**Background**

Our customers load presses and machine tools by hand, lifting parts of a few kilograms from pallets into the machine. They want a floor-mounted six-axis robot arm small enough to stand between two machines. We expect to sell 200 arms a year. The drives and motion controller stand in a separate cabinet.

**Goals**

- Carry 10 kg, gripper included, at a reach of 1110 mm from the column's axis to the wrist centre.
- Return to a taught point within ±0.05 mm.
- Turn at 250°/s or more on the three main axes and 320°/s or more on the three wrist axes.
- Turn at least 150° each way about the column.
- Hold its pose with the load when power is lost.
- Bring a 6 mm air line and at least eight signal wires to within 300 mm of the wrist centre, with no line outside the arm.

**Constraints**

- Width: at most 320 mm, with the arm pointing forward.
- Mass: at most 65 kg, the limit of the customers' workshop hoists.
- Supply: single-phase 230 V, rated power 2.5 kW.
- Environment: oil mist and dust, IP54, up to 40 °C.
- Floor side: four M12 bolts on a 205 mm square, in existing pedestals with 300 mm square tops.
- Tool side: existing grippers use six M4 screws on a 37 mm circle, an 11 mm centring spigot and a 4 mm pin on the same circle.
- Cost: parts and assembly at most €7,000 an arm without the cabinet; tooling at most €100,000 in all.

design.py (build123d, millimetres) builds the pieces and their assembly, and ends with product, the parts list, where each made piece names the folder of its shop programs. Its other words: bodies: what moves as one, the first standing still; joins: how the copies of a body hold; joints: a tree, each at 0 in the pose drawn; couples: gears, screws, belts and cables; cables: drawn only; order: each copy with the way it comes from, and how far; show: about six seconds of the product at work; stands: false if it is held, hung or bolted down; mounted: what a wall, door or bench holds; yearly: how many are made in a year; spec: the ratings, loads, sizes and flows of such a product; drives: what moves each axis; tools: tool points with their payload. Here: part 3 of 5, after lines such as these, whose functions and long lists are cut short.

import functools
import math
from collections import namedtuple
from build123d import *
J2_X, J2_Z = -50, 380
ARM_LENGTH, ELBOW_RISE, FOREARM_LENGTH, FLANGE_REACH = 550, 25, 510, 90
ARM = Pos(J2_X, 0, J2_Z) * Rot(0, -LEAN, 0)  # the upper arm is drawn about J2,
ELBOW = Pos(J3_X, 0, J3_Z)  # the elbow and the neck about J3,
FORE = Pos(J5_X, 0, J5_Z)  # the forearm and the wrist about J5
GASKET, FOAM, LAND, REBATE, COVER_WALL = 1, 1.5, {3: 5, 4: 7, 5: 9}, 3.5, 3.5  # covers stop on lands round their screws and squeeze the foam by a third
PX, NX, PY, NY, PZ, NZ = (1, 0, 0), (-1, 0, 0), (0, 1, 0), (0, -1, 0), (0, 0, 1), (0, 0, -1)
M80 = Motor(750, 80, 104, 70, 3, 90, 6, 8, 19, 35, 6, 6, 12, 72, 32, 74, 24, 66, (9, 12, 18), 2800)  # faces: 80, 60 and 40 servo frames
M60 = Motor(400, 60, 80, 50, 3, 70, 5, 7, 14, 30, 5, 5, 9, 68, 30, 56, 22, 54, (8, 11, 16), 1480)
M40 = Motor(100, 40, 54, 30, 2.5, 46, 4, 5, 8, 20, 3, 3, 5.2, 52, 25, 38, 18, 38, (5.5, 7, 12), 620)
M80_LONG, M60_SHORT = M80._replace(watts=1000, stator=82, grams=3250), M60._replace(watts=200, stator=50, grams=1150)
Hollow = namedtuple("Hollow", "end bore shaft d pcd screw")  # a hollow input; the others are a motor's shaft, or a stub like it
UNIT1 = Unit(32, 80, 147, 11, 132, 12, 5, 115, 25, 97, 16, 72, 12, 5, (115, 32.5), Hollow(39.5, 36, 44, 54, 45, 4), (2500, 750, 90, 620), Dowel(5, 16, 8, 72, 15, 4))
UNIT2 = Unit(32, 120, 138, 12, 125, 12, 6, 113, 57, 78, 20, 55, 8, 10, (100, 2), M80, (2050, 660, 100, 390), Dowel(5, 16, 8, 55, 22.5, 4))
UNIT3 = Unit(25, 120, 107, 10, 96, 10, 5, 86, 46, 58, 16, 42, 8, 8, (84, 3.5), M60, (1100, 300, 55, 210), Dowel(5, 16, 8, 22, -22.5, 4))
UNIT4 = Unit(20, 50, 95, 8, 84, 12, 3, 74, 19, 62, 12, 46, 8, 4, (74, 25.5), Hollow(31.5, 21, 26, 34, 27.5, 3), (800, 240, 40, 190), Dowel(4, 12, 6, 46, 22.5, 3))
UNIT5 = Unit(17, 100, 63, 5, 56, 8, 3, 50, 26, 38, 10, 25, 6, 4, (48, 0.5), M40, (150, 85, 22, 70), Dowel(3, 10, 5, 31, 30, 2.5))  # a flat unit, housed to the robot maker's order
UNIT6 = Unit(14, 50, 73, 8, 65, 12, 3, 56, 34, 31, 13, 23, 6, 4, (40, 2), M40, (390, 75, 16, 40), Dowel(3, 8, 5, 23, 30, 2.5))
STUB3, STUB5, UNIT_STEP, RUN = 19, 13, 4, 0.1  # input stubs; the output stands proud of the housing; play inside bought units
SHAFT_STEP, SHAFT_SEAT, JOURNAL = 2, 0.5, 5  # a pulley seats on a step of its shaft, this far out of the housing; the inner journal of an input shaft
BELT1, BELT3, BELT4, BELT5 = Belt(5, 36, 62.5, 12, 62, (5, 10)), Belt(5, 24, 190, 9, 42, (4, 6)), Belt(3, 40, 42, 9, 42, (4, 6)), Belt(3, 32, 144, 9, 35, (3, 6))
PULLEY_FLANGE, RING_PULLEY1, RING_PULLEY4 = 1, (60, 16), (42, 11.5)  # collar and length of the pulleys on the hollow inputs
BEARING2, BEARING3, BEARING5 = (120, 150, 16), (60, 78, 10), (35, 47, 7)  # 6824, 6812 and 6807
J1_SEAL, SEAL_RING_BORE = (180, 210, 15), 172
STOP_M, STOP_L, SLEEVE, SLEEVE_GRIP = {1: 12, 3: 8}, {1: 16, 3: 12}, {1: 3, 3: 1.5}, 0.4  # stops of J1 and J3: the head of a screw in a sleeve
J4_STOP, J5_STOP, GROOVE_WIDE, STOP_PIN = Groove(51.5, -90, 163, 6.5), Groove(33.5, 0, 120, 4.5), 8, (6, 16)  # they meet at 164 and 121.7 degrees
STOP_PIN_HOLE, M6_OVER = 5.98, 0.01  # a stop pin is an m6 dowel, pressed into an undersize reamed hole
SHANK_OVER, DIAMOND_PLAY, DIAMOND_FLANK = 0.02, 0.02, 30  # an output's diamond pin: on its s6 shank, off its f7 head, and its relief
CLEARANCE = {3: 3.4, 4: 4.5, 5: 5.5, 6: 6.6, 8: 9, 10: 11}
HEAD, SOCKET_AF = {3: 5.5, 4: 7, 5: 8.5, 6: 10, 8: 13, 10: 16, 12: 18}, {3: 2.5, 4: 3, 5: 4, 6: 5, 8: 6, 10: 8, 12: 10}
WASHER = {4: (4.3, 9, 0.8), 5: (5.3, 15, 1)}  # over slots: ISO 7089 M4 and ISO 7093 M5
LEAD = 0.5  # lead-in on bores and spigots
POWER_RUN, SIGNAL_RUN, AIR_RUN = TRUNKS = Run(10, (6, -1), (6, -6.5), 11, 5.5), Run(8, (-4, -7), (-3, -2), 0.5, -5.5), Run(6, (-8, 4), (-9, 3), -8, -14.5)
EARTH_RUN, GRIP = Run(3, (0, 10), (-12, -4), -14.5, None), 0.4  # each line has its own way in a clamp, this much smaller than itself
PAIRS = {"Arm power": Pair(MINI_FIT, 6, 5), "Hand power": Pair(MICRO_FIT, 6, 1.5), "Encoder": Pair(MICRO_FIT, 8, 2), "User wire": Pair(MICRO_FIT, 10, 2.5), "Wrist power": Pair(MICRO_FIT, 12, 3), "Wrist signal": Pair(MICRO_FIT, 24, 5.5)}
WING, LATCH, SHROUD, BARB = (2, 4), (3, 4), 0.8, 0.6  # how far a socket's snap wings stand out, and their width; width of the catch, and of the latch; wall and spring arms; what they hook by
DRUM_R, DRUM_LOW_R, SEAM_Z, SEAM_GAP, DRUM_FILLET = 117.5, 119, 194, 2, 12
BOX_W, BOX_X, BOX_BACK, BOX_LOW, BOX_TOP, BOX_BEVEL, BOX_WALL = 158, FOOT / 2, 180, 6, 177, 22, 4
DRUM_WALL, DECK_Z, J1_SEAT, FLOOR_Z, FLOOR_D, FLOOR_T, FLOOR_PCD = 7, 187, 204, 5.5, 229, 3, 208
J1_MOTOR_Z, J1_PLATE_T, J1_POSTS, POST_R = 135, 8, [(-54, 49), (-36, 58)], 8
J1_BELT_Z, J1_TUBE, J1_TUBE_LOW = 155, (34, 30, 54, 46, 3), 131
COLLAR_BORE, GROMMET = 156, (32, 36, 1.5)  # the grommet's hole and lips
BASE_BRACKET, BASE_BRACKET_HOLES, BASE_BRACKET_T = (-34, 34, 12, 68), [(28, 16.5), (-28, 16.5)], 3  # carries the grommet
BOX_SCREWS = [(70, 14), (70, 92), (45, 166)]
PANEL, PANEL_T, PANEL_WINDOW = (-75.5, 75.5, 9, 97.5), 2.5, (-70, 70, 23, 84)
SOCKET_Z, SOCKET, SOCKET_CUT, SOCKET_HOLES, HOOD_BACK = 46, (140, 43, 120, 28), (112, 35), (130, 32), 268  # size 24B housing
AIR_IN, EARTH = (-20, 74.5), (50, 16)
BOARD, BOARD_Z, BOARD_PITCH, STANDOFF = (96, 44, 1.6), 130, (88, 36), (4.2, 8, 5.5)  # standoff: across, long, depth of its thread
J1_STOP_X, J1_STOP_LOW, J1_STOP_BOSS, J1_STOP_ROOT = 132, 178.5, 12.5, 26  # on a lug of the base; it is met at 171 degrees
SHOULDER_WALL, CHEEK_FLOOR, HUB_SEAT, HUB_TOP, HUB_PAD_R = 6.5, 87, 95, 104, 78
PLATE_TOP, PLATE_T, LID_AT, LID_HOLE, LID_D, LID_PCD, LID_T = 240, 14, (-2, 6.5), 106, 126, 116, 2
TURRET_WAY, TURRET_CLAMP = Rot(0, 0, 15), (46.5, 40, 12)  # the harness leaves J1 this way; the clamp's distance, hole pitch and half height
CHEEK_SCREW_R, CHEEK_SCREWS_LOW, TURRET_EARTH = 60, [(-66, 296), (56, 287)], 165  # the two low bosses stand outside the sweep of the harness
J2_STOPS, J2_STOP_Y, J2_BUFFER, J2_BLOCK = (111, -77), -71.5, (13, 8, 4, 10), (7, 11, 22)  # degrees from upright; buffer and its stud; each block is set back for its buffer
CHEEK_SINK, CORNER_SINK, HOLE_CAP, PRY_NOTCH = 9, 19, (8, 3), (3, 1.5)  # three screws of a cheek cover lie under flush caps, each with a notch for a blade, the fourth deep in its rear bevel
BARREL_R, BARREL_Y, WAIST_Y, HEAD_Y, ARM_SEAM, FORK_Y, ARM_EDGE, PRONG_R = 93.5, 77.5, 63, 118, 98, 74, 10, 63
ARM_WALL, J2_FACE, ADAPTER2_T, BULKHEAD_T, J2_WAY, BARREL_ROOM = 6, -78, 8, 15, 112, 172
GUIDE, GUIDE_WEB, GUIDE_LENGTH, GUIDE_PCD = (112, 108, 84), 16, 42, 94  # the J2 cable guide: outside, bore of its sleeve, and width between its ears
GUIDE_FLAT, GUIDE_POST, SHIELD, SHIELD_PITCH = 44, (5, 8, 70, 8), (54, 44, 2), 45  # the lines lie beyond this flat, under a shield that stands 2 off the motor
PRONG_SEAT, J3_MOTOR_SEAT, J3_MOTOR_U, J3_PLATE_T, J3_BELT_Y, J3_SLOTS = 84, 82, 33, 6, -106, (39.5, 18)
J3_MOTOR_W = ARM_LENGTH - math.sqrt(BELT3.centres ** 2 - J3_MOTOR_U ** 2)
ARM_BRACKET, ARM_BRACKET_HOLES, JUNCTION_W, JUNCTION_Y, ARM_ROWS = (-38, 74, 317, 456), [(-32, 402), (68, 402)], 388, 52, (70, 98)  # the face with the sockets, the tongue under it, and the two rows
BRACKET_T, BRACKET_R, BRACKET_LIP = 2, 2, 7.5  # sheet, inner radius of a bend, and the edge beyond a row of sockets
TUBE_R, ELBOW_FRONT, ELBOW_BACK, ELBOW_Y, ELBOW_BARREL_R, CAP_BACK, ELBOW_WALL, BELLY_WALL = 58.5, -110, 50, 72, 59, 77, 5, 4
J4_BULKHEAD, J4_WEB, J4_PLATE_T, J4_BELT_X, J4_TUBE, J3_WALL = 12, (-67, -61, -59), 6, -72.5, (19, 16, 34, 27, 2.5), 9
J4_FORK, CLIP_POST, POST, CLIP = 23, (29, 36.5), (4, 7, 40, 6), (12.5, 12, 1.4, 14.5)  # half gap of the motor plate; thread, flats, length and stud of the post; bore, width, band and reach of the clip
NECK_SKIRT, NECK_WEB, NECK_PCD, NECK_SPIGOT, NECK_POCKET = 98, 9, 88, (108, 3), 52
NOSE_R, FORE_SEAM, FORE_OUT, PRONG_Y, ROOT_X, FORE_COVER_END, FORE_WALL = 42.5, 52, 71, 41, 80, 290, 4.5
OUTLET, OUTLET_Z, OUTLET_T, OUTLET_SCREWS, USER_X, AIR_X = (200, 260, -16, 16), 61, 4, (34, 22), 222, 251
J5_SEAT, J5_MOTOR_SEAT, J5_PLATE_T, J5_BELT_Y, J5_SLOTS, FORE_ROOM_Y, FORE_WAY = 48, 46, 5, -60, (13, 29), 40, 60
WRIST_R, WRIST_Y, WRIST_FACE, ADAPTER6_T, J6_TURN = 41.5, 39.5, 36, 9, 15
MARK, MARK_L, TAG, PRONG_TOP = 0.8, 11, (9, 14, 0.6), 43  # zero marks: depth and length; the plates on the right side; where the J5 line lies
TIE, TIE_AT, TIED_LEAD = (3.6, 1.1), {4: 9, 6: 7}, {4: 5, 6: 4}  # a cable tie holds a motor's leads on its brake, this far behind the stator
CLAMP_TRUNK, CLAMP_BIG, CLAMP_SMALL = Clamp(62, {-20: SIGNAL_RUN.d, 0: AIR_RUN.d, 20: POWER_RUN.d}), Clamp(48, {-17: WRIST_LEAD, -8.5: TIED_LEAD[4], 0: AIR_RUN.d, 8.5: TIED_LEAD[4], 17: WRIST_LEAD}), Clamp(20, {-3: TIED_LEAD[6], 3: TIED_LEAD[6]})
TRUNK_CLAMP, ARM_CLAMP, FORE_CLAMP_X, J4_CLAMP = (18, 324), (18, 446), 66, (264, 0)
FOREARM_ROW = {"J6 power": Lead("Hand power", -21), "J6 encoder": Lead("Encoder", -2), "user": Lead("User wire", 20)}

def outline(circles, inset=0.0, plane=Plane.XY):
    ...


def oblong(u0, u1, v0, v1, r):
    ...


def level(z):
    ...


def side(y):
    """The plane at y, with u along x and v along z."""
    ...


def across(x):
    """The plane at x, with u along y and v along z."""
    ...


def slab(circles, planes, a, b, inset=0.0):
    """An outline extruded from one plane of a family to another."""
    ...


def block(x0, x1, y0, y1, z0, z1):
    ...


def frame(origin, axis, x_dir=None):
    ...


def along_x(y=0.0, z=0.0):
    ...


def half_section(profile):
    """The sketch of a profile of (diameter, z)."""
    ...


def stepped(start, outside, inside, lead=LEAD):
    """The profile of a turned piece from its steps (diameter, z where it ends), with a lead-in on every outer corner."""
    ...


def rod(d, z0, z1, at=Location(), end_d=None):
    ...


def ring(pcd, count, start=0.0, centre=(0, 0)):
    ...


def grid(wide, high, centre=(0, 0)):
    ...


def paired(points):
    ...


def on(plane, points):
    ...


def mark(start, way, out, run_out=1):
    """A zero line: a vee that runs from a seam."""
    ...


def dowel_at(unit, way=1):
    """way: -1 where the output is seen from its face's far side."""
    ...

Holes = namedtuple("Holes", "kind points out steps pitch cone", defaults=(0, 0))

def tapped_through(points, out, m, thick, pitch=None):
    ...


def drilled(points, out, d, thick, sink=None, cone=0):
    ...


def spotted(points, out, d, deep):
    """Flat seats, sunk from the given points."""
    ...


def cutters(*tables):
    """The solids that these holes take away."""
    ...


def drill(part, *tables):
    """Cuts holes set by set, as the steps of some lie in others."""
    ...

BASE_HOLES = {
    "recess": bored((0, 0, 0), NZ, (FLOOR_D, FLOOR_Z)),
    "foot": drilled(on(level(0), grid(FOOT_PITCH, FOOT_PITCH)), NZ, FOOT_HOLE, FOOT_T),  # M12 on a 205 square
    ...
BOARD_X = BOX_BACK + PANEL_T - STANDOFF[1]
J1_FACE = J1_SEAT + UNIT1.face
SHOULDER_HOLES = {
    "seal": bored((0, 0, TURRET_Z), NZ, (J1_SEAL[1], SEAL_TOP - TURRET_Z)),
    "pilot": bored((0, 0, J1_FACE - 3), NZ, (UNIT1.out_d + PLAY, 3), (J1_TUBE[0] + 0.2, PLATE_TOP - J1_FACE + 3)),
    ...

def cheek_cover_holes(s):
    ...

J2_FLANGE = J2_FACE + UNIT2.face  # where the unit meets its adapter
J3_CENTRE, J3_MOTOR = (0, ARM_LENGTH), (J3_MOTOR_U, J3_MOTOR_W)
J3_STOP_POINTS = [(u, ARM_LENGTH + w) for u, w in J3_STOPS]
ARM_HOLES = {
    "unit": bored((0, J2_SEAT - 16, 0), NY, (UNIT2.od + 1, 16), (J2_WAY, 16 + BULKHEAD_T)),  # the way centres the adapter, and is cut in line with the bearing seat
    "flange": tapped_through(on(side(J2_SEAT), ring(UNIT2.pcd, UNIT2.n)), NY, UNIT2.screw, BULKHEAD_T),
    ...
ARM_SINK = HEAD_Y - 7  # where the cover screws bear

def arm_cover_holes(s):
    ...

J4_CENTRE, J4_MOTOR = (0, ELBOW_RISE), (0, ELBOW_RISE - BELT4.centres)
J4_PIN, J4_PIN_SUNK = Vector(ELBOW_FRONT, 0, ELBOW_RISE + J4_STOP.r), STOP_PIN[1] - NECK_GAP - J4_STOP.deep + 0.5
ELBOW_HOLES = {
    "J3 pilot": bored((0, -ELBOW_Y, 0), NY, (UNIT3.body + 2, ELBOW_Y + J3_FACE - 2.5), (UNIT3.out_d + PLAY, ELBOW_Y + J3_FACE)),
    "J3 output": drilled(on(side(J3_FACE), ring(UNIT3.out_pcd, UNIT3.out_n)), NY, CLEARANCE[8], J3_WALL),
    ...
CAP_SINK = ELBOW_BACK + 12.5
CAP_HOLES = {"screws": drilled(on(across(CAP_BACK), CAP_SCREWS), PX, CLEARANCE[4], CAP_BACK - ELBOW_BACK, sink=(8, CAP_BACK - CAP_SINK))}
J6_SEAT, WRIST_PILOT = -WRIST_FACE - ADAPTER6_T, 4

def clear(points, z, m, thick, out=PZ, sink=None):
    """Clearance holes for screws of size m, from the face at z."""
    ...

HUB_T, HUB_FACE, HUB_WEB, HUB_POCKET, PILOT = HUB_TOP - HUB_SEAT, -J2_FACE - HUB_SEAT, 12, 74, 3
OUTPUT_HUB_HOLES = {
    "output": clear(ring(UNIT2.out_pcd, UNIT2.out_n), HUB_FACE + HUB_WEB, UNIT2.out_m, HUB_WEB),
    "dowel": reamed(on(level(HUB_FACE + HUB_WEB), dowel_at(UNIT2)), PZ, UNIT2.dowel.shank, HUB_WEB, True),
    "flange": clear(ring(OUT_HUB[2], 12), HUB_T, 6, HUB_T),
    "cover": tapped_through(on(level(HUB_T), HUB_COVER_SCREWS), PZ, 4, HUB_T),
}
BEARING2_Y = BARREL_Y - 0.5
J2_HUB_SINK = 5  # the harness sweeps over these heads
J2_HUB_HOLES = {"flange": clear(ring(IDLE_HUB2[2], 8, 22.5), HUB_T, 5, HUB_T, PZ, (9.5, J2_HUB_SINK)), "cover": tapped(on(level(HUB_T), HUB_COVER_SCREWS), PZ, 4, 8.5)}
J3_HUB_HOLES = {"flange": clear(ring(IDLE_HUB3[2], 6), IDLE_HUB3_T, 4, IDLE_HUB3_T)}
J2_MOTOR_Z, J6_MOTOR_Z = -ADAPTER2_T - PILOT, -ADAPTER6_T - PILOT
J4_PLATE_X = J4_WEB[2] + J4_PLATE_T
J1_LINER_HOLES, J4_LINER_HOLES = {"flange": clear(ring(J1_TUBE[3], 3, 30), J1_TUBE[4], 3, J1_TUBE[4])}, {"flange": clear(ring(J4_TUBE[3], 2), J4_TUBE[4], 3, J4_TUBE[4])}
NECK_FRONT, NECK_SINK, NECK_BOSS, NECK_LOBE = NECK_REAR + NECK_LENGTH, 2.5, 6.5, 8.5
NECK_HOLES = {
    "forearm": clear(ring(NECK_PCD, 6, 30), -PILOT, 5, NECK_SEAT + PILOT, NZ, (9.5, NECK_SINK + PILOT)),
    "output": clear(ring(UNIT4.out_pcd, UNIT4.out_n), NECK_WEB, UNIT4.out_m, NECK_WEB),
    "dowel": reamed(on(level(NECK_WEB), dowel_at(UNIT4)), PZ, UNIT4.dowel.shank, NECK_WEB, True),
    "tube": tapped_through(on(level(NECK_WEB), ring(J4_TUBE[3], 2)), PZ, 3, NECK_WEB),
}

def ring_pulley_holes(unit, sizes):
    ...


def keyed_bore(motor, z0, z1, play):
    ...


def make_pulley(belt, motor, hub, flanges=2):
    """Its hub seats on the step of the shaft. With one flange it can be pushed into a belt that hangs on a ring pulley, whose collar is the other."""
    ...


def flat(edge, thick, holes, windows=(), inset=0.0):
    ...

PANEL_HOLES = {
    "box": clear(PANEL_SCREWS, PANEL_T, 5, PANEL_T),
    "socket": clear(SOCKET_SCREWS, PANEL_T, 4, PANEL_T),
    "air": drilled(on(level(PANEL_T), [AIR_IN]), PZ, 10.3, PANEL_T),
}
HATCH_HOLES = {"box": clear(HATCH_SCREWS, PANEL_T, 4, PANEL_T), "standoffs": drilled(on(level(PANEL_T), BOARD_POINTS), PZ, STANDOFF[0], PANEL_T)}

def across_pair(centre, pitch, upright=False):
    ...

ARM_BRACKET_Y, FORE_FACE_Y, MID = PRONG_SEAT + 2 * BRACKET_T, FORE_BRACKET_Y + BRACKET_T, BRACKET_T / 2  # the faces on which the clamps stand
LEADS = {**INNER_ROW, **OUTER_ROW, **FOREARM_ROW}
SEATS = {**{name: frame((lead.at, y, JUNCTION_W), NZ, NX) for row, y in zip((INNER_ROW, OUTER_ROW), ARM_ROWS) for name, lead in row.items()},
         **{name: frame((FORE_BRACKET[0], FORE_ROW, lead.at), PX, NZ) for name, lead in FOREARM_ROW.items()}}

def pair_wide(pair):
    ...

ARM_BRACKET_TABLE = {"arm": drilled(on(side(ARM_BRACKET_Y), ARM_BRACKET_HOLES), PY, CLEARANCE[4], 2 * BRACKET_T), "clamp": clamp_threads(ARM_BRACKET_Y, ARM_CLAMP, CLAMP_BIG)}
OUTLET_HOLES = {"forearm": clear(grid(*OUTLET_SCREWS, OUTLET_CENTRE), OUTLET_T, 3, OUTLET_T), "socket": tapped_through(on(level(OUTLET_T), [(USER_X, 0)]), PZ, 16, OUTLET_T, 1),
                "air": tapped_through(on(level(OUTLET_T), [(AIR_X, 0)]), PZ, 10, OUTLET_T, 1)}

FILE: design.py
def make_outlet_plate():
    return flat(oblong(*OUTLET, 4), OUTLET_T, OUTLET_HOLES)


def make_zero_plate():
    with BuildPart() as tag:
        with BuildSketch():
            RectangleRounded(*TAG[:2], 1)
        extrude(amount=TAG[2])
        with BuildSketch(level(TAG[2])):  # the zero line
            Rectangle(TAG[0] - 1, 0.2)
        extrude(amount=-0.3, mode=Mode.SUBTRACT)
    return tag.part


CLAMP_WIDE, CLAMP_ROOF = 10, 3.4


def clamp_high(clamp):
    return max(clamp.ways.values()) - GRIP + CLAMP_ROOF


def clamp_holes(clamp):
    return {"screws": clear(across_pair((0, 0), clamp.pitch), 0, 3, clamp_high(clamp), NZ)}


def clamp_bridge(clamp):
    """The clamp seen from its end, lying flat."""
    with BuildPart() as bridge:
        with BuildSketch():
            Rectangle(clamp.pitch + CLAMP_WIDE, clamp_high(clamp), align=(Align.CENTER, Align.MIN))
            fillet(vertices().group_by(Axis.Y)[-1], 1.5)
            for at, d in clamp.ways.items():
                with Locations((at, 0)):
                    SlotOverall(2 * (d - GRIP), d, rotation=90, mode=Mode.SUBTRACT)
        extrude(amount=CLAMP_WIDE)
    return bridge.part


def cable_clamp(clamp):
    with BuildPart() as piece:
        add(side(CLAMP_WIDE / 2).location * clamp_bridge(clamp))
    return drill(piece.part, clamp_holes(clamp))


def make_trunk_clamp():
    return cable_clamp(CLAMP_TRUNK)


def make_arm_clamp():
    return cable_clamp(CLAMP_BIG)


def make_wrist_clamp():
    return cable_clamp(CLAMP_SMALL)


TURRET_CLAMP_HOLES = {"screws": clear(across_pair((0, 0), TURRET_CLAMP[1]), 0, 3, TURRET_CLAMP[2], NZ)}


def turret_jaw():
    """Half of the turret clamp seen from its end, lying flat"""
    _, pitch, high = TURRET_CLAMP
    with BuildPart() as jaw:
        with BuildSketch():
            Rectangle(pitch + CLAMP_WIDE, high, align=(Align.CENTER, Align.MIN))
            fillet(vertices().group_by(Axis.Y)[-1], 1.5)
            for run in (*TRUNKS, EARTH_RUN):
                with Locations((run.clamp, 0)):
                    Circle((run.d - GRIP) / 2, mode=Mode.SUBTRACT)
        extrude(amount=CLAMP_WIDE)
    return jaw.part


def make_turret_clamp():
    with BuildPart() as clamp:
        add(side(CLAMP_WIDE / 2).location * turret_jaw())
    return drill(clamp.part, TURRET_CLAMP_HOLES)


GUIDE_FOOT, SHIELD_SEAT = J2_FLANGE - J2_MOTOR_Z, 4  # the motor's face of the adapter; the wall under the shield's screws
GUIDE_Y = GUIDE_FOOT + GUIDE_POST[2]
GUIDE_RING = stepped(0, [(GUIDE[0], GUIDE_LENGTH)], [(GUIDE[2], GUIDE_WEB), (GUIDE[1], GUIDE_LENGTH)])
GUIDE_HOLES = {"posts": clear(ring(GUIDE_PCD, 2), GUIDE_WEB, GUIDE_POST[0], GUIDE_WEB),
               "shield": drilled(on(side(GUIDE[0] / 2), across_pair((0, GUIDE_WEB / 2), SHIELD_PITCH)), PY, CLEARANCE[3], GUIDE[0] / 2 - GUIDE_FLAT, (6.5, GUIDE[0] / 2 - GUIDE_FLAT - SHIELD_SEAT))}
SHIELD_HOLES = {"guide": tapped_through(on(level(SHIELD[2]), across_pair((0, GUIDE_WEB / 2), SHIELD_PITCH)), PZ, 3, SHIELD[2])}


def guide_window(z):
    """It passes over the corners and plugs of the J2 motor, and leaves two ears and the flat for the lines."""
    with BuildSketch(level(z)) as window:
        Circle(GUIDE[1] / 2 - 0.5)
        with Locations((0, GUIDE_FLAT)):
            Rectangle(GUIDE[2] + 0.4, GUIDE[0], align=(Align.CENTER, Align.MAX), mode=Mode.INTERSECT)
        fillet(window.vertices(), 6.5)
    return window.sketch


def make_j2_cable_guide():
    """A ring on two posts that turns with the J2 motor inside the idle hub; it clamps the lines, and its sleeve keeps them off the hub"""
    window = guide_window(0)
    with BuildPart() as guide:
        revolve(half_section(GUIDE_RING), Axis.Z)
        extrude(window, GUIDE_WEB, dir=PZ, mode=Mode.SUBTRACT)
        with BuildSketch():
            for run in TRUNKS:
                with Locations((run.guide, GUIDE_FLAT)):
                    SlotOverall(2 * (run.d - GRIP), run.d, rotation=90)
        extrude(amount=GUIDE_WEB, mode=Mode.SUBTRACT)
    return drill(guide.part, GUIDE_HOLES)


def make_j2_heat_shield():
    """The jaw of the guide's clamp; it reaches on between the lines and the motor"""
    wide, long, thick = SHIELD
    return flat(oblong(-wide / 2, wide / 2, GUIDE_WEB - long, GUIDE_WEB, 3), thick, SHIELD_HOLES)


BOARD_HOLE, BOARD_PLUG, CELL_X, CELL_Y, CELL_RIVET, CELL_RIVETS = 3.2, (40, 0), 16, 9.5, 2.6, [(-2.75, -6), (-49.25, 6)]  # two AA holders


def make_battery_board():
    with BuildPart() as board:
        with BuildSketch():
            RectangleRounded(*BOARD[:2], 2)
            with GridLocations(*BOARD_PITCH, 2, 2):
                Circle(BOARD_HOLE / 2, mode=Mode.SUBTRACT)
            with Locations((CELL_X, CELL_Y), (CELL_X, -CELL_Y)), Locations(*CELL_RIVETS):
                Circle(CELL_RIVET / 2, mode=Mode.SUBTRACT)
        extrude(amount=BOARD[2])
    return board.part


# ================================================================ servo motors: the face lies on z = 0, the shaft points up, the plugs lie toward x
def magnets(m):
    """Diameter and ends of the rotor's drum."""
    return 0.5 * m.side, 10 - m.stator, -m.flange - 6

@functools.cache
def make_stator(m):
    d, low, high = magnets(m)
    with BuildPart() as stator:
        with BuildSketch():
            Rectangle(m.side, m.side)
            Circle(m.corner / 2, mode=Mode.INTERSECT)
        extrude(amount=-m.stator)
        with BuildSketch(level(-m.flange)):  # way for the screws
            with PolarLocations(m.pcd / 2 + 5, 4, 45):
                SlotCenterToCenter(10, HEAD[m.screw] + 1.5)
        extrude(amount=-m.stator, mode=Mode.SUBTRACT)
        revolve(half_section([(0, 0), (m.pilot, 0), (m.pilot, m.pilot_h - LEAD), (m.pilot - 2 * LEAD, m.pilot_h), (0, m.pilot_h)]), Axis.Z)
        with PolarLocations(m.pcd / 2, 4, 45):
            Hole(CLEARANCE[m.screw] / 2)
        Hole((m.shaft + RUN) / 2)
        add([rod(d + 1, low - RUN, high + RUN), rod(m.shaft + SHAFT_STEP + RUN, high, m.pilot_h)], mode=Mode.SUBTRACT)
    return stator.part


def shaft_key(m, z0, z1):
    return slab([(0, z0 + m.key / 2, m.key / 2), (0, z1 - m.key / 2, m.key / 2)], across, 0, m.key_top)


def shaft_thread(m):
    return spotted([Vector(0, 0, m.shaft_l)], PZ, m.end_screw, 2.5 * m.end_screw + 1)


@functools.cache
def make_rotor(m):
    d, low, high = magnets(m)
    tail, step, seat = -m.stator - m.brake - m.encoder / 2, m.shaft + SHAFT_STEP, m.pilot_h + SHAFT_SEAT
    with BuildPart() as rotor:
        revolve(half_section([(0, tail), (m.shaft, tail), (m.shaft, low), (d, low), (d, high), (step, high), (step, seat), (m.shaft, seat), (m.shaft, m.shaft_l - LEAD), (m.shaft - 2 * LEAD, m.shaft_l), (0, m.shaft_l)]), Axis.Z)
        add(shaft_key(m, m.pilot_h + 4, m.shaft_l - 1))
        add(cutters(shaft_thread(m)), mode=Mode.SUBTRACT)
    return rotor.part


@functools.cache
def make_brake(m):
    with BuildPart() as brake:
        revolve(half_section(stepped(-m.stator - m.brake, [(m.brake_d, -m.stator)], [(m.shaft + RUN, -m.stator)])), Axis.Z)
    return brake.part


@functools.cache
def make_encoder(m):
    top = -m.stator - m.brake
    end, pocket = top - m.encoder, top - m.encoder / 2 - 1
    with BuildPart() as encoder:
        revolve(half_section([(0, end), (m.encoder_d - 5, end), (m.encoder_d, end + 2.5), (m.encoder_d, top), (m.shaft + 1, top), (m.shaft + 1, pocket), (0, pocket)]), Axis.Z)
    return encoder.part


def plug_point(m, s, out=0.5, along=0.5):
    """A point of one of the two plugs (s = 1 or -1): fractions of its height, and of its length from the rear."""
    high, wide, long = m.plug
    return Vector(m.side / 2 + out * high, s * (wide / 2 + m.side / 40), 6 - m.stator + along * long)


@functools.cache
def make_motor_plug(m):
    high, wide, long = m.plug
    with BuildPart() as plug:
        Box(high, wide, long)
        chamfer(plug.edges().filter_by(Axis.Z).group_by(Axis.X)[-1], 1)
    return plug.part


def plug_places(m):
    return [Pos(plug_point(m, s)) for s in (1, -1)]


# ================================================================ strain wave units: the flange lies on z = 0, the output points up
def hollow(u):
    return isinstance(u.feed, Hollow)


def cup_unit(u):
    """Driven straight by a motor's shaft; the others have an input that runs in two bearings of their own."""
    return u in (UNIT2, UNIT6)


def mesh_band(u):
    """Diameter of the teeth, and where they begin and end."""
    low = 6 - u.lid[1] if hollow(u) else 2 if cup_unit(u) else 4.5
    return 2.54 * u.size, low, low + 0.36 * u.size


def race(u, play=0.0):
    """The vee of the crossed rollers round the output."""
    low, high = u.face - u.out_t, u.face - UNIT_STEP
    middle, deep = (low + high) / 2, (high - low) / 3
    return [(u.out_d + play, low), (u.out_d + play, middle - deep), (u.out_d + play + 2 * deep, middle), (u.out_d + play, middle + deep), (u.out_d + play, high)]


@functools.cache
def make_unit_housing(u):
    teeth, low, high = mesh_band(u)
    (lid_d, lid), top, cup = u.lid, u.face - UNIT_STEP, u.face - u.out_t
    way = u.feed.d + RUN if hollow(u) else teeth + RUN if cup_unit(u) else u.feed.shaft + SHAFT_STEP + RUN
    outside = [(lid_d - 0.6, -lid), (lid_d, 0.3 - lid), (lid_d, 0)] * bool(lid) + [(u.od - 1, 0), (u.od, 0.5), (u.od, u.flange - 0.5), (u.od - 1, u.flange), (u.body, u.flange), (u.body, top - 1), (u.body - 2, top)]
    inside = [(way, -lid), (way, low - 1), (teeth + RUN, low - 1), (teeth + RUN, high), (teeth + 2, high + 1), (teeth + 2, cup)] if way < teeth else [(way, -lid), (way, high), (teeth + 2, high + 1), (teeth + 2, cup)]
    with BuildPart() as housing:
        revolve(half_section(outside + race(u, RUN)[::-1] + inside[::-1]), Axis.Z)
        with PolarLocations(u.pcd / 2, u.n):
            Hole(CLEARANCE[u.screw] / 2)
        if u is UNIT6:  # the ring of small screws behind the tool flange
            with BuildSketch(level(top)):
                with PolarLocations(u.body / 2 - 4, 8):
                    Circle(2.25)
                    RegularPolygon(1.15, 6, mode=Mode.SUBTRACT)
            extrude(amount=1.5)
            add(Rot(0, 0, -J6_TURN) * mark((0, -u.body / 2, top), NZ, NY), mode=Mode.SUBTRACT)  # zero line of J6, engraved to order
    return housing.part


def output_holes(u):
    deep = min(2 * u.out_m + 0.5, u.out_t - 2)
    return {"threads": Holes("spotted", on(level(u.face), ring(u.out_pcd, u.out_n)), PZ, [(u.out_m, deep)]), "dowel": spotted(on(level(u.face), dowel_at(u)), PZ, u.dowel.d, u.dowel.sunk + 1)}


def grease_bore(u):
    return 2 * math.ceil(u.feed.shaft / 2) + 2


@functools.cache
def make_unit_output(u):
    bore = u.feed.shaft + RUN if hollow(u) else grease_bore(u) if cup_unit(u) else 0
    with BuildPart() as output:
        revolve(half_section([(bore, u.face - u.out_t), *race(u), (u.out_d, u.face - LEAD), (u.out_d - 2 * LEAD, u.face), (bore, u.face)]), Axis.Z)
        add(cutters(output_holes(u)), mode=Mode.SUBTRACT)
        if not bore:  # the inner bearing of the input shaft
            add(rod(u.feed.shaft + RUN, u.face - u.out_t, u.face - u.out_t + JOURNAL + RUN), mode=Mode.SUBTRACT)
    return output.part


CUP_WALL, WAVE_END, GREASE_CAP = 0.6, 3, 4
SHAFT_END = {2: M80.shaft_l + J2_MOTOR_Z, 6: M40.shaft_l + J6_MOTOR_Z}  # where the motor's shaft ends in the unit


@functools.cache
def make_flexspline(u):
    teeth, low, _ = mesh_band(u)
    top, boss, bore = u.face - u.out_t, min(u.out_d, teeth) - 6, u.feed.shaft + 2
    with BuildPart() as cup:
        revolve(half_section([(teeth, low), (teeth, top - 1), (boss, top - 1), (boss, top), (bore, top), (bore, top - 2), (teeth - 2 * CUP_WALL, top - 2), (teeth - 2 * CUP_WALL, low)]), Axis.Z)
    return cup.part


def input_holes(u):
    return {"threads": spotted(on(level(-u.feed.end), ring(u.feed.pcd, 6)), NZ, u.feed.screw, 6)}


@functools.cache
def make_wave_generator(u, stub=0, shaft_end=0):
    teeth, low, high = mesh_band(u)
    cam, feed = teeth - 2 * CUP_WALL - RUN, u.feed
    with BuildPart() as wave:
        if hollow(u):
            revolve(half_section([(feed.bore, -feed.end), (feed.d - 0.6, -feed.end), (feed.d, 0.3 - feed.end), (feed.d, low), (cam, low), (cam, high), (feed.shaft, high), (feed.shaft, u.face - 1), (feed.bore, u.face - 1)]), Axis.Z)
            add(cutters(input_holes(u)), mode=Mode.SUBTRACT)
        elif stub:
            step, seat, end = feed.shaft + SHAFT_STEP, -u.lid[1] - SHAFT_SEAT, u.face - u.out_t + JOURNAL
            revolve(half_section([(0, -stub), (feed.shaft - 2 * LEAD, -stub), (feed.shaft, LEAD - stub), (feed.shaft, seat), (step, seat), (step, low), (cam, low), (cam, high), (feed.shaft, high), (feed.shaft, end), (0, end)]), Axis.Z)
            add(shaft_key(feed, 1 - stub, -u.lid[1] - 1))
        else:
            hub = 2 * feed.key_top + 8
            top = shaft_end + WAVE_END
            revolve(half_section([(0, -4), (hub, -4), (hub, low), (cam, low), (cam, high), (hub, high), (hub, top), (0, top)]), Axis.Z)
            add(keyed_bore(feed, -5, shaft_end, 0.02), mode=Mode.SUBTRACT)
            Hole(CLEARANCE[feed.end_screw] / 2)
    return wave.part


# ================================================================ bearings, seals, connectors and screws
def make_bearing_ring(sizes, outer):
    """Sealed deep groove bearing; its two rings meet in the balls' track."""
    bore, od, wide = sizes
    track, deep = (bore + od) / 2 + (RUN / 2 if outer else -RUN / 2), (od - bore) / 8
    seat, land = (od, track + 1.6 * deep) if outer else (bore, track - 1.6 * deep)
    edge = seat + (-0.6 if outer else 0.6)
    half = [(seat, 0.3), (edge, 0), (land, 0), (land, 0.5), (track, 0.5), (track, wide / 2 - deep / 2)]
    with BuildPart() as part:
        revolve(half_section(half + [(track + deep, wide / 2)] + [(d, wide - z) for d, z in half[::-1]]), Axis.Z)
    return part.part


def make_turret_seal():
    bore, od, wide = J1_SEAL
    with BuildPart() as seal:
        revolve(half_section([(od - 2, 0), (od + 0.4, 1.5), (od + 0.4, wide), (od - 7, wide), (od - 8, 4), (bore + 9, 4), (bore + 10, wide - 2), (bore + 6, wide - 1), (bore - 1, wide - 4), (bore + 5, 4), (bore + 6, 0)]), Axis.Z)
    return seal.part


def make_grease_cap(u):
    """Closes the bore of an output."""
    d = grease_bore(u)
    with BuildPart() as cap:
        revolve(half_section([(0, 0), (d + 0.6, 0), (d + 0.6, -GREASE_CAP), (d - 3, -GREASE_CAP), (d - 3, -1.5), (0, -1.5)]), Axis.Z)
    return cap.part


def make_hole_cap():
    d, long = HOLE_CAP
    with BuildPart() as cap:
        revolve(half_section([(0, 0), (d - 0.1, 0), (d - 0.1, -0.8), (d - 1.2, -0.8), (d - 1.2, -1.8), (d + 0.4, -1.8), (d - 0.6, -long), (d - 3, -long), (d - 3, -0.8), (0, -0.8)]), Axis.Z)  # head, neck and barb
    return cap.part


def make_harness_grommet():
    hole, lips, lip = GROMMET
    with BuildPart() as grommet:
        revolve(half_section([(0, -lip), (hole, -lip), (hole + 2, 0), (hole, 0), (hole, BASE_BRACKET_T), (lips, BASE_BRACKET_T), (lips, BASE_BRACKET_T + lip), (0, BASE_BRACKET_T + lip)]), Axis.Z)
        for run in (*TRUNKS, EARTH_RUN):
            with Locations(run.grommet):
                Hole((run.d - GRIP) / 2)
    return grommet.part


def lead_on_brake(j):
    """Where the tie holds a lead, in the motor's frame; the other lead is its mirror image."""
    m = MOTORS[j]
    y = plug_point(m, 1).Y
    return Vector(math.sqrt(((m.brake_d + TIED_LEAD[j]) / 2) ** 2 - y * y), y, -m.stator - TIE_AT[j])


def make_cable_tie(j, head_at):
    (wide, thick), r, lead = TIE, MOTORS[j].brake_d / 2, lead_on_brake(j)
    loop = [(0, 0, r), *((lead.X, s * lead.Y, TIED_LEAD[j] / 2) for s in (-1, 1))]
    with BuildPart() as tie:
        with BuildSketch():
            add(outline(loop, -thick))
            with PolarLocations(r + 2, 1, head_at):
                Rectangle(4, 6)
            add(outline(loop), mode=Mode.SUBTRACT)
        extrude(amount=wide / 2, both=True)
    return tie.part


def make_cable_clip():
    """A P-clip, screwed shut; its hole lies on the origin and its loop toward x."""
    bore, wide, band, reach = CLIP
    with BuildPart() as clip:
        with BuildSketch(Plane.XZ):
            with Locations((-wide / 2, 0)):
                Rectangle(reach + wide / 2, 2 * band, align=Align.MIN)
            with Locations((reach, bore / 2 + band)):
                Circle(bore / 2 + band)
                Circle(bore / 2, mode=Mode.SUBTRACT)
        extrude(amount=wide / 2, both=True)
        Hole(CLEARANCE[POST[0]] / 2)
    return clip.part


def post_threads(sizes):
    m, _, long, stud = sizes
    return {"stud": spotted([Vector()], PZ, m, stud), "head": spotted([Vector(0, 0, long)], PZ, m, 10)}


def make_post(sizes):
    m, flats, long, stud = sizes
    with BuildPart() as post:
        with BuildSketch():
            RegularPolygon(flats / 2, 6, major_radius=False)
        extrude(amount=long)
        add(rod(m, -stud, 0))
        add(cutters(post_threads(sizes)["head"]), mode=Mode.SUBTRACT)
    return post.part


def keyed_face(pair, z, play=0.0):
    """The mouth of a socket; one bevelled corner keys the plug."""
    with BuildSketch(level(z)) as face:
        Rectangle(pair_wide(pair) - 2 * SHROUD - play, pair.series.high - 2 * SHROUD - play)
        chamfer(face.vertices().group_by(Axis.Y)[0].sort_by(Axis.X)[0], 1.2)
    return face.sketch


def wire_holes(pair, z):
    with BuildSketch(level(z)) as holes:
        with GridLocations(pair.series.pitch, pair.series.pitch, pair.ways // 2, 2):
            Rectangle(0.7 * pair.series.pitch, 0.7 * pair.series.pitch)
    return holes.sketch


def wire_end(pair):
    return pair.series.nose - pair.series.socket


def plug_end(pair):
    return pair.series.nose + pair.series.plug - pair.series.entry


@functools.cache
def make_wire_socket(pair):
    """It is pushed through its sheet from the wires' side, up to two stops, and its wings snap over the other face."""
    half, top, nose, out = pair_wide(pair) / 2, pair.series.high / 2, pair.series.nose, pair_wide(pair) / 2 + WING[0]
    mouth, wires = keyed_face(pair, nose), wire_holes(pair, wire_end(pair))
    with BuildPart() as socket:
        with BuildSketch(level(nose)):
            Rectangle(2 * half, 2 * top)
        extrude(amount=-pair.series.socket)
        with BuildSketch(Plane.XZ):
            Polygon((half, nose), (half, nose - 1), (out - SHROUD, nose - 1), (out - SHROUD, 0.5 - BRACKET_T), (out, 0.5 - BRACKET_T), (out, 0), (out + BARB, 0), (out, 3), (out, nose - 1), (out - 1, nose), align=None)
            with Locations((half, -BRACKET_T)):
                Rectangle(WING[0] + 1.2, 1.5, align=(Align.MIN, Align.MAX))
            mirror(about=Plane.YZ)
        extrude(amount=WING[1] / 2, both=True)
        with BuildSketch(Plane.YZ):  # the catch
            Polygon((top, nose - 4), (top + BARB + 0.1, nose - 4), (top, nose - 1), align=None)
        extrude(amount=LATCH[0] / 2, both=True)
        extrude(mouth, pair.series.entry + 0.2, dir=NZ, mode=Mode.SUBTRACT)
        extrude(wires, 2, dir=PZ, mode=Mode.SUBTRACT)
    return socket.part


@functools.cache
def make_wire_plug(pair):
    """Its latch hooks behind the socket's catch, and is freed by a thumb on its tail."""
    top, nose, end = pair.series.high / 2, pair.series.nose, plug_end(pair)
    entry, wires, arm = keyed_face(pair, nose, 0.2), wire_holes(pair, end), top + BARB + 0.3
    with BuildPart() as plug:
        with BuildSketch(level(nose)):
            Rectangle(pair_wide(pair), 2 * top)
        extrude(amount=end - nose)
        extrude(entry, pair.series.entry, dir=NZ)
        with BuildSketch(Plane.YZ):
            Polygon((top, nose + 3), (top, nose + 4), (arm, nose + 4), (arm + 1, end), (arm + 1 + SHROUD, end), (arm + SHROUD, nose + 4), (arm + SHROUD, nose - 6.5), (top + 0.1, nose - 4.6), (top + 0.1, nose - 4), (arm, nose - 4), (arm, nose + 3), align=None)
        extrude(amount=LATCH[1] / 2, both=True)
        extrude(wires, 2, dir=NZ, mode=Mode.SUBTRACT)
    return plug.part


def make_o_ring(sizes):
    with BuildPart() as part:
        Torus((sizes[0] + sizes[1]) / 2, sizes[1] / 2)
    return part.part


def make_buffer(j):
    """Stretched over the head of a stop screw."""
    m = STOP_M[j]
    with BuildPart() as buffer:
        revolve(half_section(stepped(0, [(HEAD[m] + 2 * SLEEVE[j], m)], [(HEAD[m] - SLEEVE_GRIP, m)], 0.4)), Axis.Z)
    return buffer.part


def make_stud_buffer():
    d, high, m, stud = J2_BUFFER
    with BuildPart() as buffer:
        revolve(half_section([(0, -stud), (m - 1, -stud), (m, 0.5 - stud), (m, 0), (d, 0), (d, high - 0.5), (d - 1, high), (0, high)]), Axis.Z)
    return buffer.part


SOCKET_FOOT, SOCKET_INSERT, LEVER = 5, 15, (38, 16, 2.5)  # the connector is drawn on the panel's outer face; lever: pivot, height and sheet
PANEL_BACK = BOX_BACK + PANEL_T


def make_socket_housing():
    flange, wide, long, high = SOCKET
    with BuildPart() as housing:
        with BuildSketch(level(GASKET)):
            RectangleRounded(flange, wide, 3)
            with GridLocations(*SOCKET_HOLES, 2, 2):
                Circle(CLEARANCE[4] / 2, mode=Mode.SUBTRACT)
        extrude(amount=SOCKET_FOOT)
        with BuildSketch(level(GASKET)):
            RectangleRounded(long, wide, 4)
        extrude(amount=high - GASKET)
        with BuildSketch(level(GASKET)):  # the contact insert
            RectangleRounded(SOCKET_CUT[0] - 4, SOCKET_CUT[1] - 2, 3)
        extrude(amount=-SOCKET_INSERT - GASKET)
    return housing.part


def make_socket_gasket():
    with BuildPart() as gasket:
        with BuildSketch():
            RectangleRounded(*SOCKET[:2], 3)
            RectangleRounded(*SOCKET_CUT, 3, mode=Mode.SUBTRACT)
            with GridLocations(*SOCKET_HOLES, 2, 2):
                Circle(CLEARANCE[4] / 2, mode=Mode.SUBTRACT)
        extrude(amount=1.2 * GASKET)
    return gasket.part


def make_socket_hood():
    _, wide, long, high = SOCKET
    top = HOOD_BACK - PANEL_BACK
    with BuildPart() as hood:
        with BuildSketch(level(high)):
            RectangleRounded(long, wide, 4)
        extrude(amount=top - high)
        fillet(hood.edges().group_by(Axis.Z)[-1], 3)
        with BuildSketch(level(high)):
            RectangleRounded(long - 6, wide - 6, 2)
        extrude(amount=top - high - 6, mode=Mode.SUBTRACT)
        with Locations((0, 0, top)):  # entry of the cabinet's cable
            Hole(16)
    return hood.part


def make_socket_lever():
    """A stirrup round one end of the housing, which hooks over the hood."""
    _, wide, long, high = SOCKET
    pivot, z, sheet = LEVER
    with BuildPart() as lever:
        extrude(outline([(pivot, z, 7), (long / 2 + 8, z + 4, 4), (long / 2 + 8, high + 8, 4), (pivot + 4, high + 9, 5)], plane=side(-wide / 2 - sheet)), wide + 2 * sheet, dir=PY)
        add(block(0, long / 2 + 6, -wide / 2, wide / 2, 0, 2 * high), mode=Mode.SUBTRACT)
    return lever.part


UNION_THREAD, UNION_TAIL, USER_THREAD, USER_TAIL, TERMINAL_T, TERMINAL_L, CRIMP = 8, 14, 5, 13, 0.8, 16, 4.5


def make_air_union():
    """Straight push-in union through a wall."""
    with BuildPart() as union:
        with BuildSketch():
            RegularPolygon(6, 6, major_radius=False)
        extrude(amount=4)
        revolve(half_section([(0, -UNION_TAIL), (8.5, -UNION_TAIL), (8.5, -UNION_THREAD - 1), (10, -UNION_THREAD), (10, 1), (11, 1), (11, 9), (9, 9), (9, 11), (0, 11)]), Axis.Z)
        Hole(3)
    return union.part


def make_user_socket():
    with BuildPart() as socket:
        with BuildSketch():
            RegularPolygon(9.5, 6, major_radius=False)
        extrude(amount=2.5)
        revolve(half_section([(0, -USER_TAIL), (12, -USER_TAIL), (12, -USER_THREAD), (16, -USER_THREAD), (16, 5), (13, 5), (13, 3), (0, 3)]), Axis.Z)
        with Locations((0, 0, 3)):
            with PolarLocations(4.5, 10):
                Hole(0.6, 6)
    return socket.part


def make_ring_terminal():
    with BuildPart() as terminal:
        with BuildSketch():
            Circle(4)
            Rectangle(10, 4, align=(Align.MIN, Align.CENTER))
            Circle(2.15, mode=Mode.SUBTRACT)
        extrude(amount=TERMINAL_T)
        add(rod(CRIMP, 7, TERMINAL_L, along_x(0, CRIMP / 2)))
    return terminal.part


@functools.cache
def make_screw(standard, m, length):
    tip = [(0, -length), (m - min(0.24 * m, 1.2), -length), (m, min(0.12 * m, 0.6) - length)]
    head, top, key = {
        "ISO4762": lambda: ([(m, 0), (HEAD[m], 0), (HEAD[m], 0.9 * m), (0.9 * HEAD[m], m)], m, SOCKET_AF[m]),
        "ISO7380": lambda: ([(m, 0), (1.9 * m, 0), (1.9 * m, 0.08 * m), (1.72 * m, 0.22 * m), (1.3 * m, 0.42 * m), (0.8 * m, 0.55 * m)], 0.55 * m, 0.64 * m),
        "ISO10642": lambda: ([(m, -0.62 * m), (2.24 * m, 0)], 0, 0.62 * m),
        "ISO4026": lambda: ([(m, 0)], 0, m / 2),
    }[standard]()
    with BuildPart() as screw:
        revolve(half_section(tip + head + [(0, top)]), Axis.Z)
        with BuildSketch(level(top)):
            RegularPolygon(key / 2, 6, major_radius=False)
        extrude(amount=-0.55 * key, mode=Mode.SUBTRACT)
    return screw.part


def make_nut(m, flats, high):
    with BuildPart() as nut:
        with BuildSketch():
            RegularPolygon(flats / 2, 6, major_radius=False)
        extrude(amount=high)
        revolve(half_section([(m, 0), (flats, 0), (flats + high, high / 2), (flats, high), (m, high)]), Axis.Z, mode=Mode.INTERSECT)
    return nut.part


def make_standoff():
    """Blind; its head is pressed into the sheet until it lies flush, on z = 0."""
    d, long, thread = STANDOFF
    with BuildPart() as standoff:
        revolve(half_section([(0, 0), (d + 0.15, 0), (d + 0.15, 1), (d, 1), (d, long), (3, long), (3, long - thread), (0, long - thread)]), Axis.Z)
    return standoff.part


def make_washer(m):
    bore, outside, thick = WASHER[m]
    with BuildPart() as washer:
        Cylinder(outside / 2, thick, align=(Align.CENTER, Align.CENTER, Align.MIN))
        Hole(bore / 2)
    return washer.part


def make_dowel(d, length):
    with BuildPart() as dowel:
        Cylinder(d / 2, length, align=(Align.CENTER, Align.CENTER, Align.MIN))
        chamfer(dowel.edges().filter_by(GeomType.CIRCLE), 0.1 * d)
    return dowel.part


def make_diamond_pin(dowel):
    """The head's shoulder lies on z = 0. It bears on two lands toward y; along x it gives way by 0.04, so that the pilot alone centres the joint."""
    d, head, tip, root = dowel.d, dowel.sunk, dowel.sunk - dowel.length, dowel.shank + SHANK_OVER
    across_lands, land, flank = d - DIAMOND_PLAY, d / 4, math.tan(math.radians(DIAMOND_FLANK))
    half = land / 2 + flank * math.sqrt(across_lands ** 2 - land ** 2) / 2
    with BuildPart() as pin:
        revolve(half_section([(0, tip), (root - 0.2 * d, tip), (root, tip + 0.1 * d), (root, 0), (across_lands, 0), (across_lands, head - 0.2 * d), (0.7 * d, head), (0, head)]), Axis.Z)
        with BuildSketch():
            Circle(d)
            Polygon((half, 0), (0, half / flank), (-half, 0), (0, -half / flank), align=None, mode=Mode.SUBTRACT)
        extrude(amount=head, mode=Mode.SUBTRACT)
    return pin.part


def make_stop_pin():
    """A dowel with a thread to pull it by."""
    with BuildPart() as pin:
        add(make_dowel(STOP_PIN[0] + M6_OVER, STOP_PIN[1]))
        with Locations((0, 0, STOP_PIN[1])):
            Hole(2, 6)
    return pin.part


# ================================================================ where the pieces stand
HERE, J2 = Location(), Pos(J2_X, 0, J2_Z)


def facing(y, u=0.0, w=0.0):
    """A frame on the plane at y that looks away from the robot's middle."""
    return frame((u, y, w), PY, NX) if y > 0 else frame((u, y, w), NY)


def sheet_at(y, thick):
    """For a flat piece drawn as seen from the left, whose inner face lies at y."""
    return side(y + thick if y > 0 else y).location


UNIT_AT = {1: Pos(0, 0, J1_SEAT), 2: ARM * frame((0, J2_FLANGE, 0), NY), 3: ARM * frame((0, -PRONG_SEAT - UNIT3.flange, ARM_LENGTH), PY),
           4: ELBOW * frame((ELBOW_FRONT, *J4_CENTRE), NX), 5: FORE * frame((0, -J5_SEAT - UNIT5.flange, 0), PY), 6: FORE * frame((J6_SEAT, 0, 0), NX)}
OUTPUT_AT = {**UNIT_AT, 2: J2 * frame((0, J2_FLANGE, 0), NY), 3: ELBOW * frame((0, -PRONG_SEAT - UNIT3.flange, 0), PY)}
J3_SLANT = math.degrees(math.asin(J3_MOTOR_U / BELT3.centres))
PLATE_AT = {1: frame((-BELT1.centres, 0, J1_MOTOR_Z), PZ, NX), 3: ARM * frame((J3_MOTOR_U, -J3_MOTOR_SEAT, J3_MOTOR_W), NY, PZ),
            4: ELBOW * frame((J4_PLATE_X, *J4_MOTOR), NX, NZ), 5: FORE * frame((BELT5.centres, -J5_MOTOR_SEAT, 0), NY)}
MOTOR_AT = {1: PLATE_AT[1] * Rot(0, 0, 180), 2: UNIT_AT[2] * Pos(0, 0, J2_MOTOR_Z) * Rot(0, 0, 90), 3: PLATE_AT[3], 4: PLATE_AT[4] * Rot(0, 0, -90), 5: PLATE_AT[5], 6: UNIT_AT[6] * Pos(0, 0, J6_MOTOR_Z) * Rot(0, 0, -90)}
STAGE_AT = {**PLATE_AT, 3: PLATE_AT[3] * Rot(0, 0, 180 + J3_SLANT)}  # a belted rotor's key points away from its joint
ROTOR_AT = {**MOTOR_AT, **STAGE_AT, 1: STAGE_AT[1] * Rot(0, 0, 180 / BELT1.teeth)}  # J1's belt has an odd number of teeth
BELT_LIFT = {1: J1_BELT_Z - J1_MOTOR_Z, 3: -J3_BELT_Y - J3_MOTOR_SEAT, 4: J4_PLATE_X - J4_BELT_X, 5: -J5_BELT_Y - J5_MOTOR_SEAT}
BELTS, MOTORS, UNITS = {1: BELT1, 3: BELT3, 4: BELT4, 5: BELT5}, {1: M80, 2: M80_LONG, 3: M60, 4: M60_SHORT, 5: M40, 6: M40}, {1: UNIT1, 2: UNIT2, 3: UNIT3, 4: UNIT4, 5: UNIT5, 6: UNIT6}
PULLEY_AT = {j: ROTOR_AT[j] * Pos(0, 0, lift) for j, lift in BELT_LIFT.items()}
BELT_AT = {j: STAGE_AT[j] * Pos(-BELTS[j].centres, 0, lift) for j, lift in BELT_LIFT.items()}
WAVE_AT = {**UNIT_AT, 2: UNIT_AT[2] * Rot(0, 0, 90), 3: UNIT_AT[3] * Rot(0, 0, 90 - J3_SLANT), 4: UNIT_AT[4] * Rot(0, 0, 90), 6: UNIT_AT[6] * Rot(0, 0, -90)}
RING_AT = {j: WAVE_AT[j] * Pos(0, 0, -UNITS[j].feed.end) * Rot(180, 0, 0) for j in (1, 4)}
OUTPUT_HUB_AT, J2_HUB_AT, J3_HUB_AT, J5_HUB_AT = J2 * facing(-HUB_SEAT), J2 * facing(HUB_SEAT), ARM * facing(PRONG_SEAT, *J3_CENTRE), FORE * facing(J5_SEAT)
BEARINGS, BEARING_AT = {2: BEARING2, 3: BEARING3, 5: BEARING5}, {2: J2 * facing(BEARING2_Y - BEARING2[2]), 3: ELBOW * facing(ELBOW_Y - BEARING3[2]), 5: FORE * facing(WRIST_Y - BEARING5[2])}
NECK_AT, TOOL_AT = UNIT_AT[4] * Pos(0, 0, UNIT4.face), UNIT_AT[6] * Pos(0, 0, UNIT6.face)
PANEL_AT, SOCKET_AT, BOARD_AT = across(BOX_BACK).location, frame((PANEL_BACK, 0, SOCKET_Z), PX), frame((BOARD_X, 0, BOARD_Z), NX, NY)
BASE_EARTH_AT, TURRET_EARTH_AT = frame((BOX_X, *EARTH), PX, PZ), Pos(SHOULDER_HOLES["earth"].points[0]) * Rot(0, 0, TURRET_EARTH)
OUTLET_AT = FORE * Pos(0, 0, OUTLET_Z)
TRUNK_CLAMP_AT, ARM_CLAMP_AT = ARM * frame((TRUNK_CLAMP[0], JUNCTION_Y, TRUNK_CLAMP[1]), PY), ARM * frame((ARM_CLAMP[0], ARM_BRACKET_Y, ARM_CLAMP[1]), PY)
J4_CLAMP_AT, WRIST_CLAMP_AT = FORE * facing(FORE_FACE_Y, *J4_CLAMP) * Rot(0, 0, 90), FORE * facing(FORE_SEAM, FORE_CLAMP_X) * Rot(0, 0, 90)
GUIDE_AT, POST_AT = ARM * frame((0, GUIDE_Y, 0), PY), ELBOW * frame((J4_PLATE_X, *CLIP_POST), PX, NZ)
CLIP_AT = POST_AT * Pos(0, 0, POST[2])
CONNECTOR_AT = {name: (FORE if name in FOREARM_ROW else ARM) * seat for name, seat in SEATS.items()}
BUFFER_AT = {1: [Pos(J1_STOP_X, 0, SEAM_Z)], 3: [ARM * frame((u, FORK_Y, w), NY) for u, w in J3_STOP_POINTS]}
STOP_PIN_AT = [ELBOW * frame(J4_PIN + Vector(PX) * J4_PIN_SUNK, NX), FORE * frame((J5_STOP.r, FORE_SEAM - STOP_PIN[1], 0), PY)]
TAG_AT = {2: ARM * frame((2.5 - BARREL_R, BARREL_Y - TAG[0] / 2 - 0.5, 0), NX), 3: ELBOW * frame((2 - ELBOW_BARREL_R, ELBOW_Y - TAG[0] / 2 - 0.5, 0), NX),
          4: ELBOW * facing(TUBE_R - 0.8, ELBOW_FRONT + TAG[0] / 2 + 1, ELBOW_RISE)}
PRONG_TAG_AT = ARM * frame((2.5 - PRONG_R, FORK_Y + TAG[0] / 2 + 0.5, ARM_LENGTH), NX)


def motor_pulley(j):
    m, belt = MOTORS[j], BELTS[j]
    return make_pulley(belt, m, BELT_LIFT[j] - (belt.width + 1) / 2 - PULLEY_FLANGE - m.pilot_h - SHAFT_SEAT, 1 if hollow(UNITS[j]) else 2)


def input_pulley(j):
    """Its hub looks toward the unit."""
    belt, lift = BELTS[j], round((BELT_AT[j].position - UNIT_AT[j].position).length, 3)
    return make_pulley(belt, MOTORS[j], lift - (belt.width + 1) / 2 - PULLEY_FLANGE - UNITS[j].lid[1] - SHAFT_SEAT)


def output_dowel(j):
    """The shank is pressed into the driven piece up to the shoulder; the head slips into the unit's blind hole, with its lands across the radius."""
    unit = UNITS[j]
    return OUTPUT_AT[j] * Pos(*dowel_at(unit)[0], unit.face) * Rot(0, 0, unit.dowel.angle) * Rot(180, 0, 0) * make_diamond_pin(unit.dowel)


def leads_with(pair):
    return [name for name, lead in LEADS.items() if lead.pair == pair]


def connected(pair, make):
    return [CONNECTOR_AT[name] * make(PAIRS[pair]) for name in leads_with(pair)]


def cable_tie(j, head_at):
    return MOTOR_AT[j] * Pos(0, 0, lead_on_brake(j).Z) * make_cable_tie(j, head_at)


# ================================================================ screws: the body that each set belongs to, its size, and where its heads bear
Screws = namedtuple("Screws", "body standard m length places finish")
BLACK, STAINLESS, WHITE = "blackened steel", "stainless steel", "#f1f1ed paint"


def screws(body, m, length, at, holes, lift=0.0, standard="ISO4762", finish=BLACK, turn=1):
    out = Vector(holes.out) * turn
    return Screws(body, standard, m, length, [a * frame(p + out * lift, tuple(out)) for a in (at if isinstance(at, list) else [at]) for p in holes.points], finish)


def pattern(points, z=0.0):
    return Holes("seats", on(level(z), points), PZ, [])


def motor_screws(j, body, length):
    m = MOTORS[j]
    return screws(body, m.screw, length, MOTOR_AT[j], pattern(ring(m.pcd, 4, 45)), m.flange, turn=-1)


def stop_screws(j, body):
    return screws(body, STOP_M[j], STOP_L[j], BUFFER_AT[j], pattern([(0, 0)]), finish="zinc steel")


def clamp_screws(body, length, at, clamp):
    return screws(body, 3, length, at, clamp_holes(clamp)["screws"], clamp_high(clamp), turn=-1)


FLUSH = -0.12  # a countersunk head lies this far under the face
SCREWS = {
    "J1 flange screw": screws("base", 5, 20, HERE, BASE_HOLES["flange"], UNIT1.flange),
    "J1 pulley screw": screws("J1 input", 4, 20, RING_AT[1], ring_pulley_holes(UNIT1, RING_PULLEY1)["input"]),

    "J1 motor screw": motor_screws(1, "base", 16),
    "J1 plate screw": screws("base", 5, 20, HERE, BASE_HOLES["posts"], J1_PLATE_T + WASHER[5][2]),
    "Floor screw": screws("base", 4, 10, HERE, BASE_HOLES["floor"], FLOOR_T, "ISO7380"),
    "Panel screw": screws("base", 5, 70, PANEL_AT, PANEL_HOLES["box"], finish=STAINLESS),
    "Box screw": screws("base", 5, 70, PANEL_AT, pattern(paired(BOX_SCREWS[2:])), finish=STAINLESS),
    "Socket screw": screws("base", 4, 12, PANEL_AT, PANEL_HOLES["socket"], GASKET + SOCKET_FOOT, finish=STAINLESS),
    "Hatch screw": screws("base", 4, 8, PANEL_AT, HATCH_HOLES["box"], 0, "ISO7380", STAINLESS),
    "Base earth screw": screws("base", 4, 8, HERE, BASE_HOLES["earth"], TERMINAL_T, finish=STAINLESS),
    "Base bracket screw": screws("base", 4, 10, HERE, BASE_HOLES["bracket"], BASE_BRACKET_T),
    "Board screw": screws("base", 3, 6, BOARD_AT, pattern(grid(*BOARD_PITCH)), BOARD[2]),
    "J1 stop screw": stop_screws(1, "base"),
    "J1 output screw": screws("shoulder", 5, 20, HERE, SHOULDER_HOLES["output"], PLATE_TOP - J1_FACE, turn=-1),
    "Turret earth screw": screws("shoulder", 4, 6, HERE, SHOULDER_HOLES["earth"], TERMINAL_T, finish=STAINLESS),
    "J1 tube screw": screws("shoulder", 3, 10, Pos(0, 0, PLATE_TOP), J1_LINER_HOLES["flange"]),
    "Turret lid screw": screws("shoulder", 3, 8, HERE, SHOULDER_HOLES["lid"], LID_T, "ISO7380", STAINLESS),
    "Turret clamp screw": screws("shoulder", 3, 30, HERE, SHOULDER_HOLES["clamp"], 2 * TURRET_CLAMP[2]),
    "Turret plug": screws("shoulder", 10, 10, HERE, SHOULDER_HOLES["plug"], standard="ISO4026"),
    "J2 output screw": screws("shoulder", 10, 25, OUTPUT_HUB_AT, OUTPUT_HUB_HOLES["output"]),
    "Output hub screw": screws("shoulder", 6, 20, OUTPUT_HUB_AT, OUTPUT_HUB_HOLES["flange"]),
    "J2 hub screw": screws("shoulder", 5, 16, J2_HUB_AT, J2_HUB_HOLES["flange"], -J2_HUB_SINK),
    "Left cheek screw": screws("shoulder", 4, 30, HERE, cheek_cover_holes(-1)["screws"], -CHEEK_SINK),
    "Right cheek screw": screws("shoulder", 4, 30, HERE, cheek_cover_holes(1)["screws"], -CHEEK_SINK),
    "Left corner screw": screws("shoulder", 4, 20, HERE, cheek_cover_holes(-1)["corner screw"], -CORNER_SINK, finish=STAINLESS),
    "Right corner screw": screws("shoulder", 4, 20, HERE, cheek_cover_holes(1)["corner screw"], -CORNER_SINK, finish=STAINLESS),
    "J2 flange screw": screws("upper arm", 6, 35, ARM, ARM_HOLES["flange"], ADAPTER2_T + UNIT2.flange),
    "J2 shaft screw": screws("J2 rotor", 6, 16, UNIT_AT[2], pattern([(0, 0)], SHAFT_END[2]), WAVE_END),
    "J2 motor screw": motor_screws(2, "upper arm", 16),
    "J2 guide screw": screws("upper arm", GUIDE_POST[0], 25, GUIDE_AT, GUIDE_HOLES["posts"]),
    "J2 shield screw": screws("upper arm", 3, 6, GUIDE_AT, GUIDE_HOLES["shield"], -GUIDE_HOLES["shield"].steps[0][1], "ISO7380"),
    "J3 flange screw": screws("upper arm", 5, 20, ARM, ARM_HOLES["J3 flange"], UNIT3.flange),
    "J3 motor screw": motor_screws(3, "upper arm", 12),
    "J3 plate screw": screws("upper arm", 4, 14, ARM, ARM_HOLES["J3 plate"], J3_PLATE_T + WASHER[4][2]),
    "J3 hub screw": screws("upper arm", 4, 14, J3_HUB_AT, J3_HUB_HOLES["flange"]),
    "J3 stop screw": stop_screws(3, "upper arm"),
    "Arm bracket screw": screws("upper arm", 4, 12, ARM, ARM_BRACKET_TABLE["arm"]),
    "Trunk clamp screw": clamp_screws("upper arm", 16, TRUNK_CLAMP_AT, CLAMP_TRUNK),
    "Arm clamp screw": clamp_screws("upper arm", 12, ARM_CLAMP_AT, CLAMP_BIG),
    "Eye plug": screws("upper arm", 8, 10, ARM, ARM_HOLES["plugs"], -1.2, "ISO4026"),
    "Left arm screw": screws("upper arm", 3, 20, ARM, arm_cover_holes(-1)["screws"], ARM_SINK - HEAD_Y, finish=STAINLESS),
    "Right arm screw": screws("upper arm", 3, 20, ARM, arm_cover_holes(1)["screws"], ARM_SINK - HEAD_Y, finish=STAINLESS),
    "J3 output screw": screws("elbow", 8, 20, ELBOW, ELBOW_HOLES["J3 output"], J3_WALL, turn=-1),
    "J4 flange screw": screws("elbow", 3, 14, ELBOW, ELBOW_HOLES["J4 flange"], UNIT4.flange),
    "J4 pulley screw": screws("J4 input", 3, 16, RING_AT[4], ring_pulley_holes(UNIT4, RING_PULLEY4)["input"]),
    "J4 motor screw": motor_screws(4, "elbow", 12),
    "J4 plate screw": screws("elbow", 4, 14, ELBOW, ELBOW_HOLES["J4 plate"], J4_PLATE_T + WASHER[4][2]),
    "Clip screw": screws("elbow", POST[0], 10, CLIP_AT, pattern([(0, 0)]), 2 * CLIP[2], "ISO7380"),
    "Cap screw": screws("elbow", 4, 20, ELBOW, CAP_HOLES["screws"], CAP_SINK - CAP_BACK, finish=STAINLESS),
    "J4 output screw": screws("forearm", 4, 16, NECK_AT, NECK_HOLES["output"]),
    "J4 tube screw": screws("forearm", 3, 10, NECK_AT * Pos(0, 0, NECK_WEB), J4_LINER_HOLES["flange"]),
    "Neck screw": screws("forearm", 5, 60, NECK_AT, NECK_HOLES["forearm"], -PILOT - NECK_SINK),
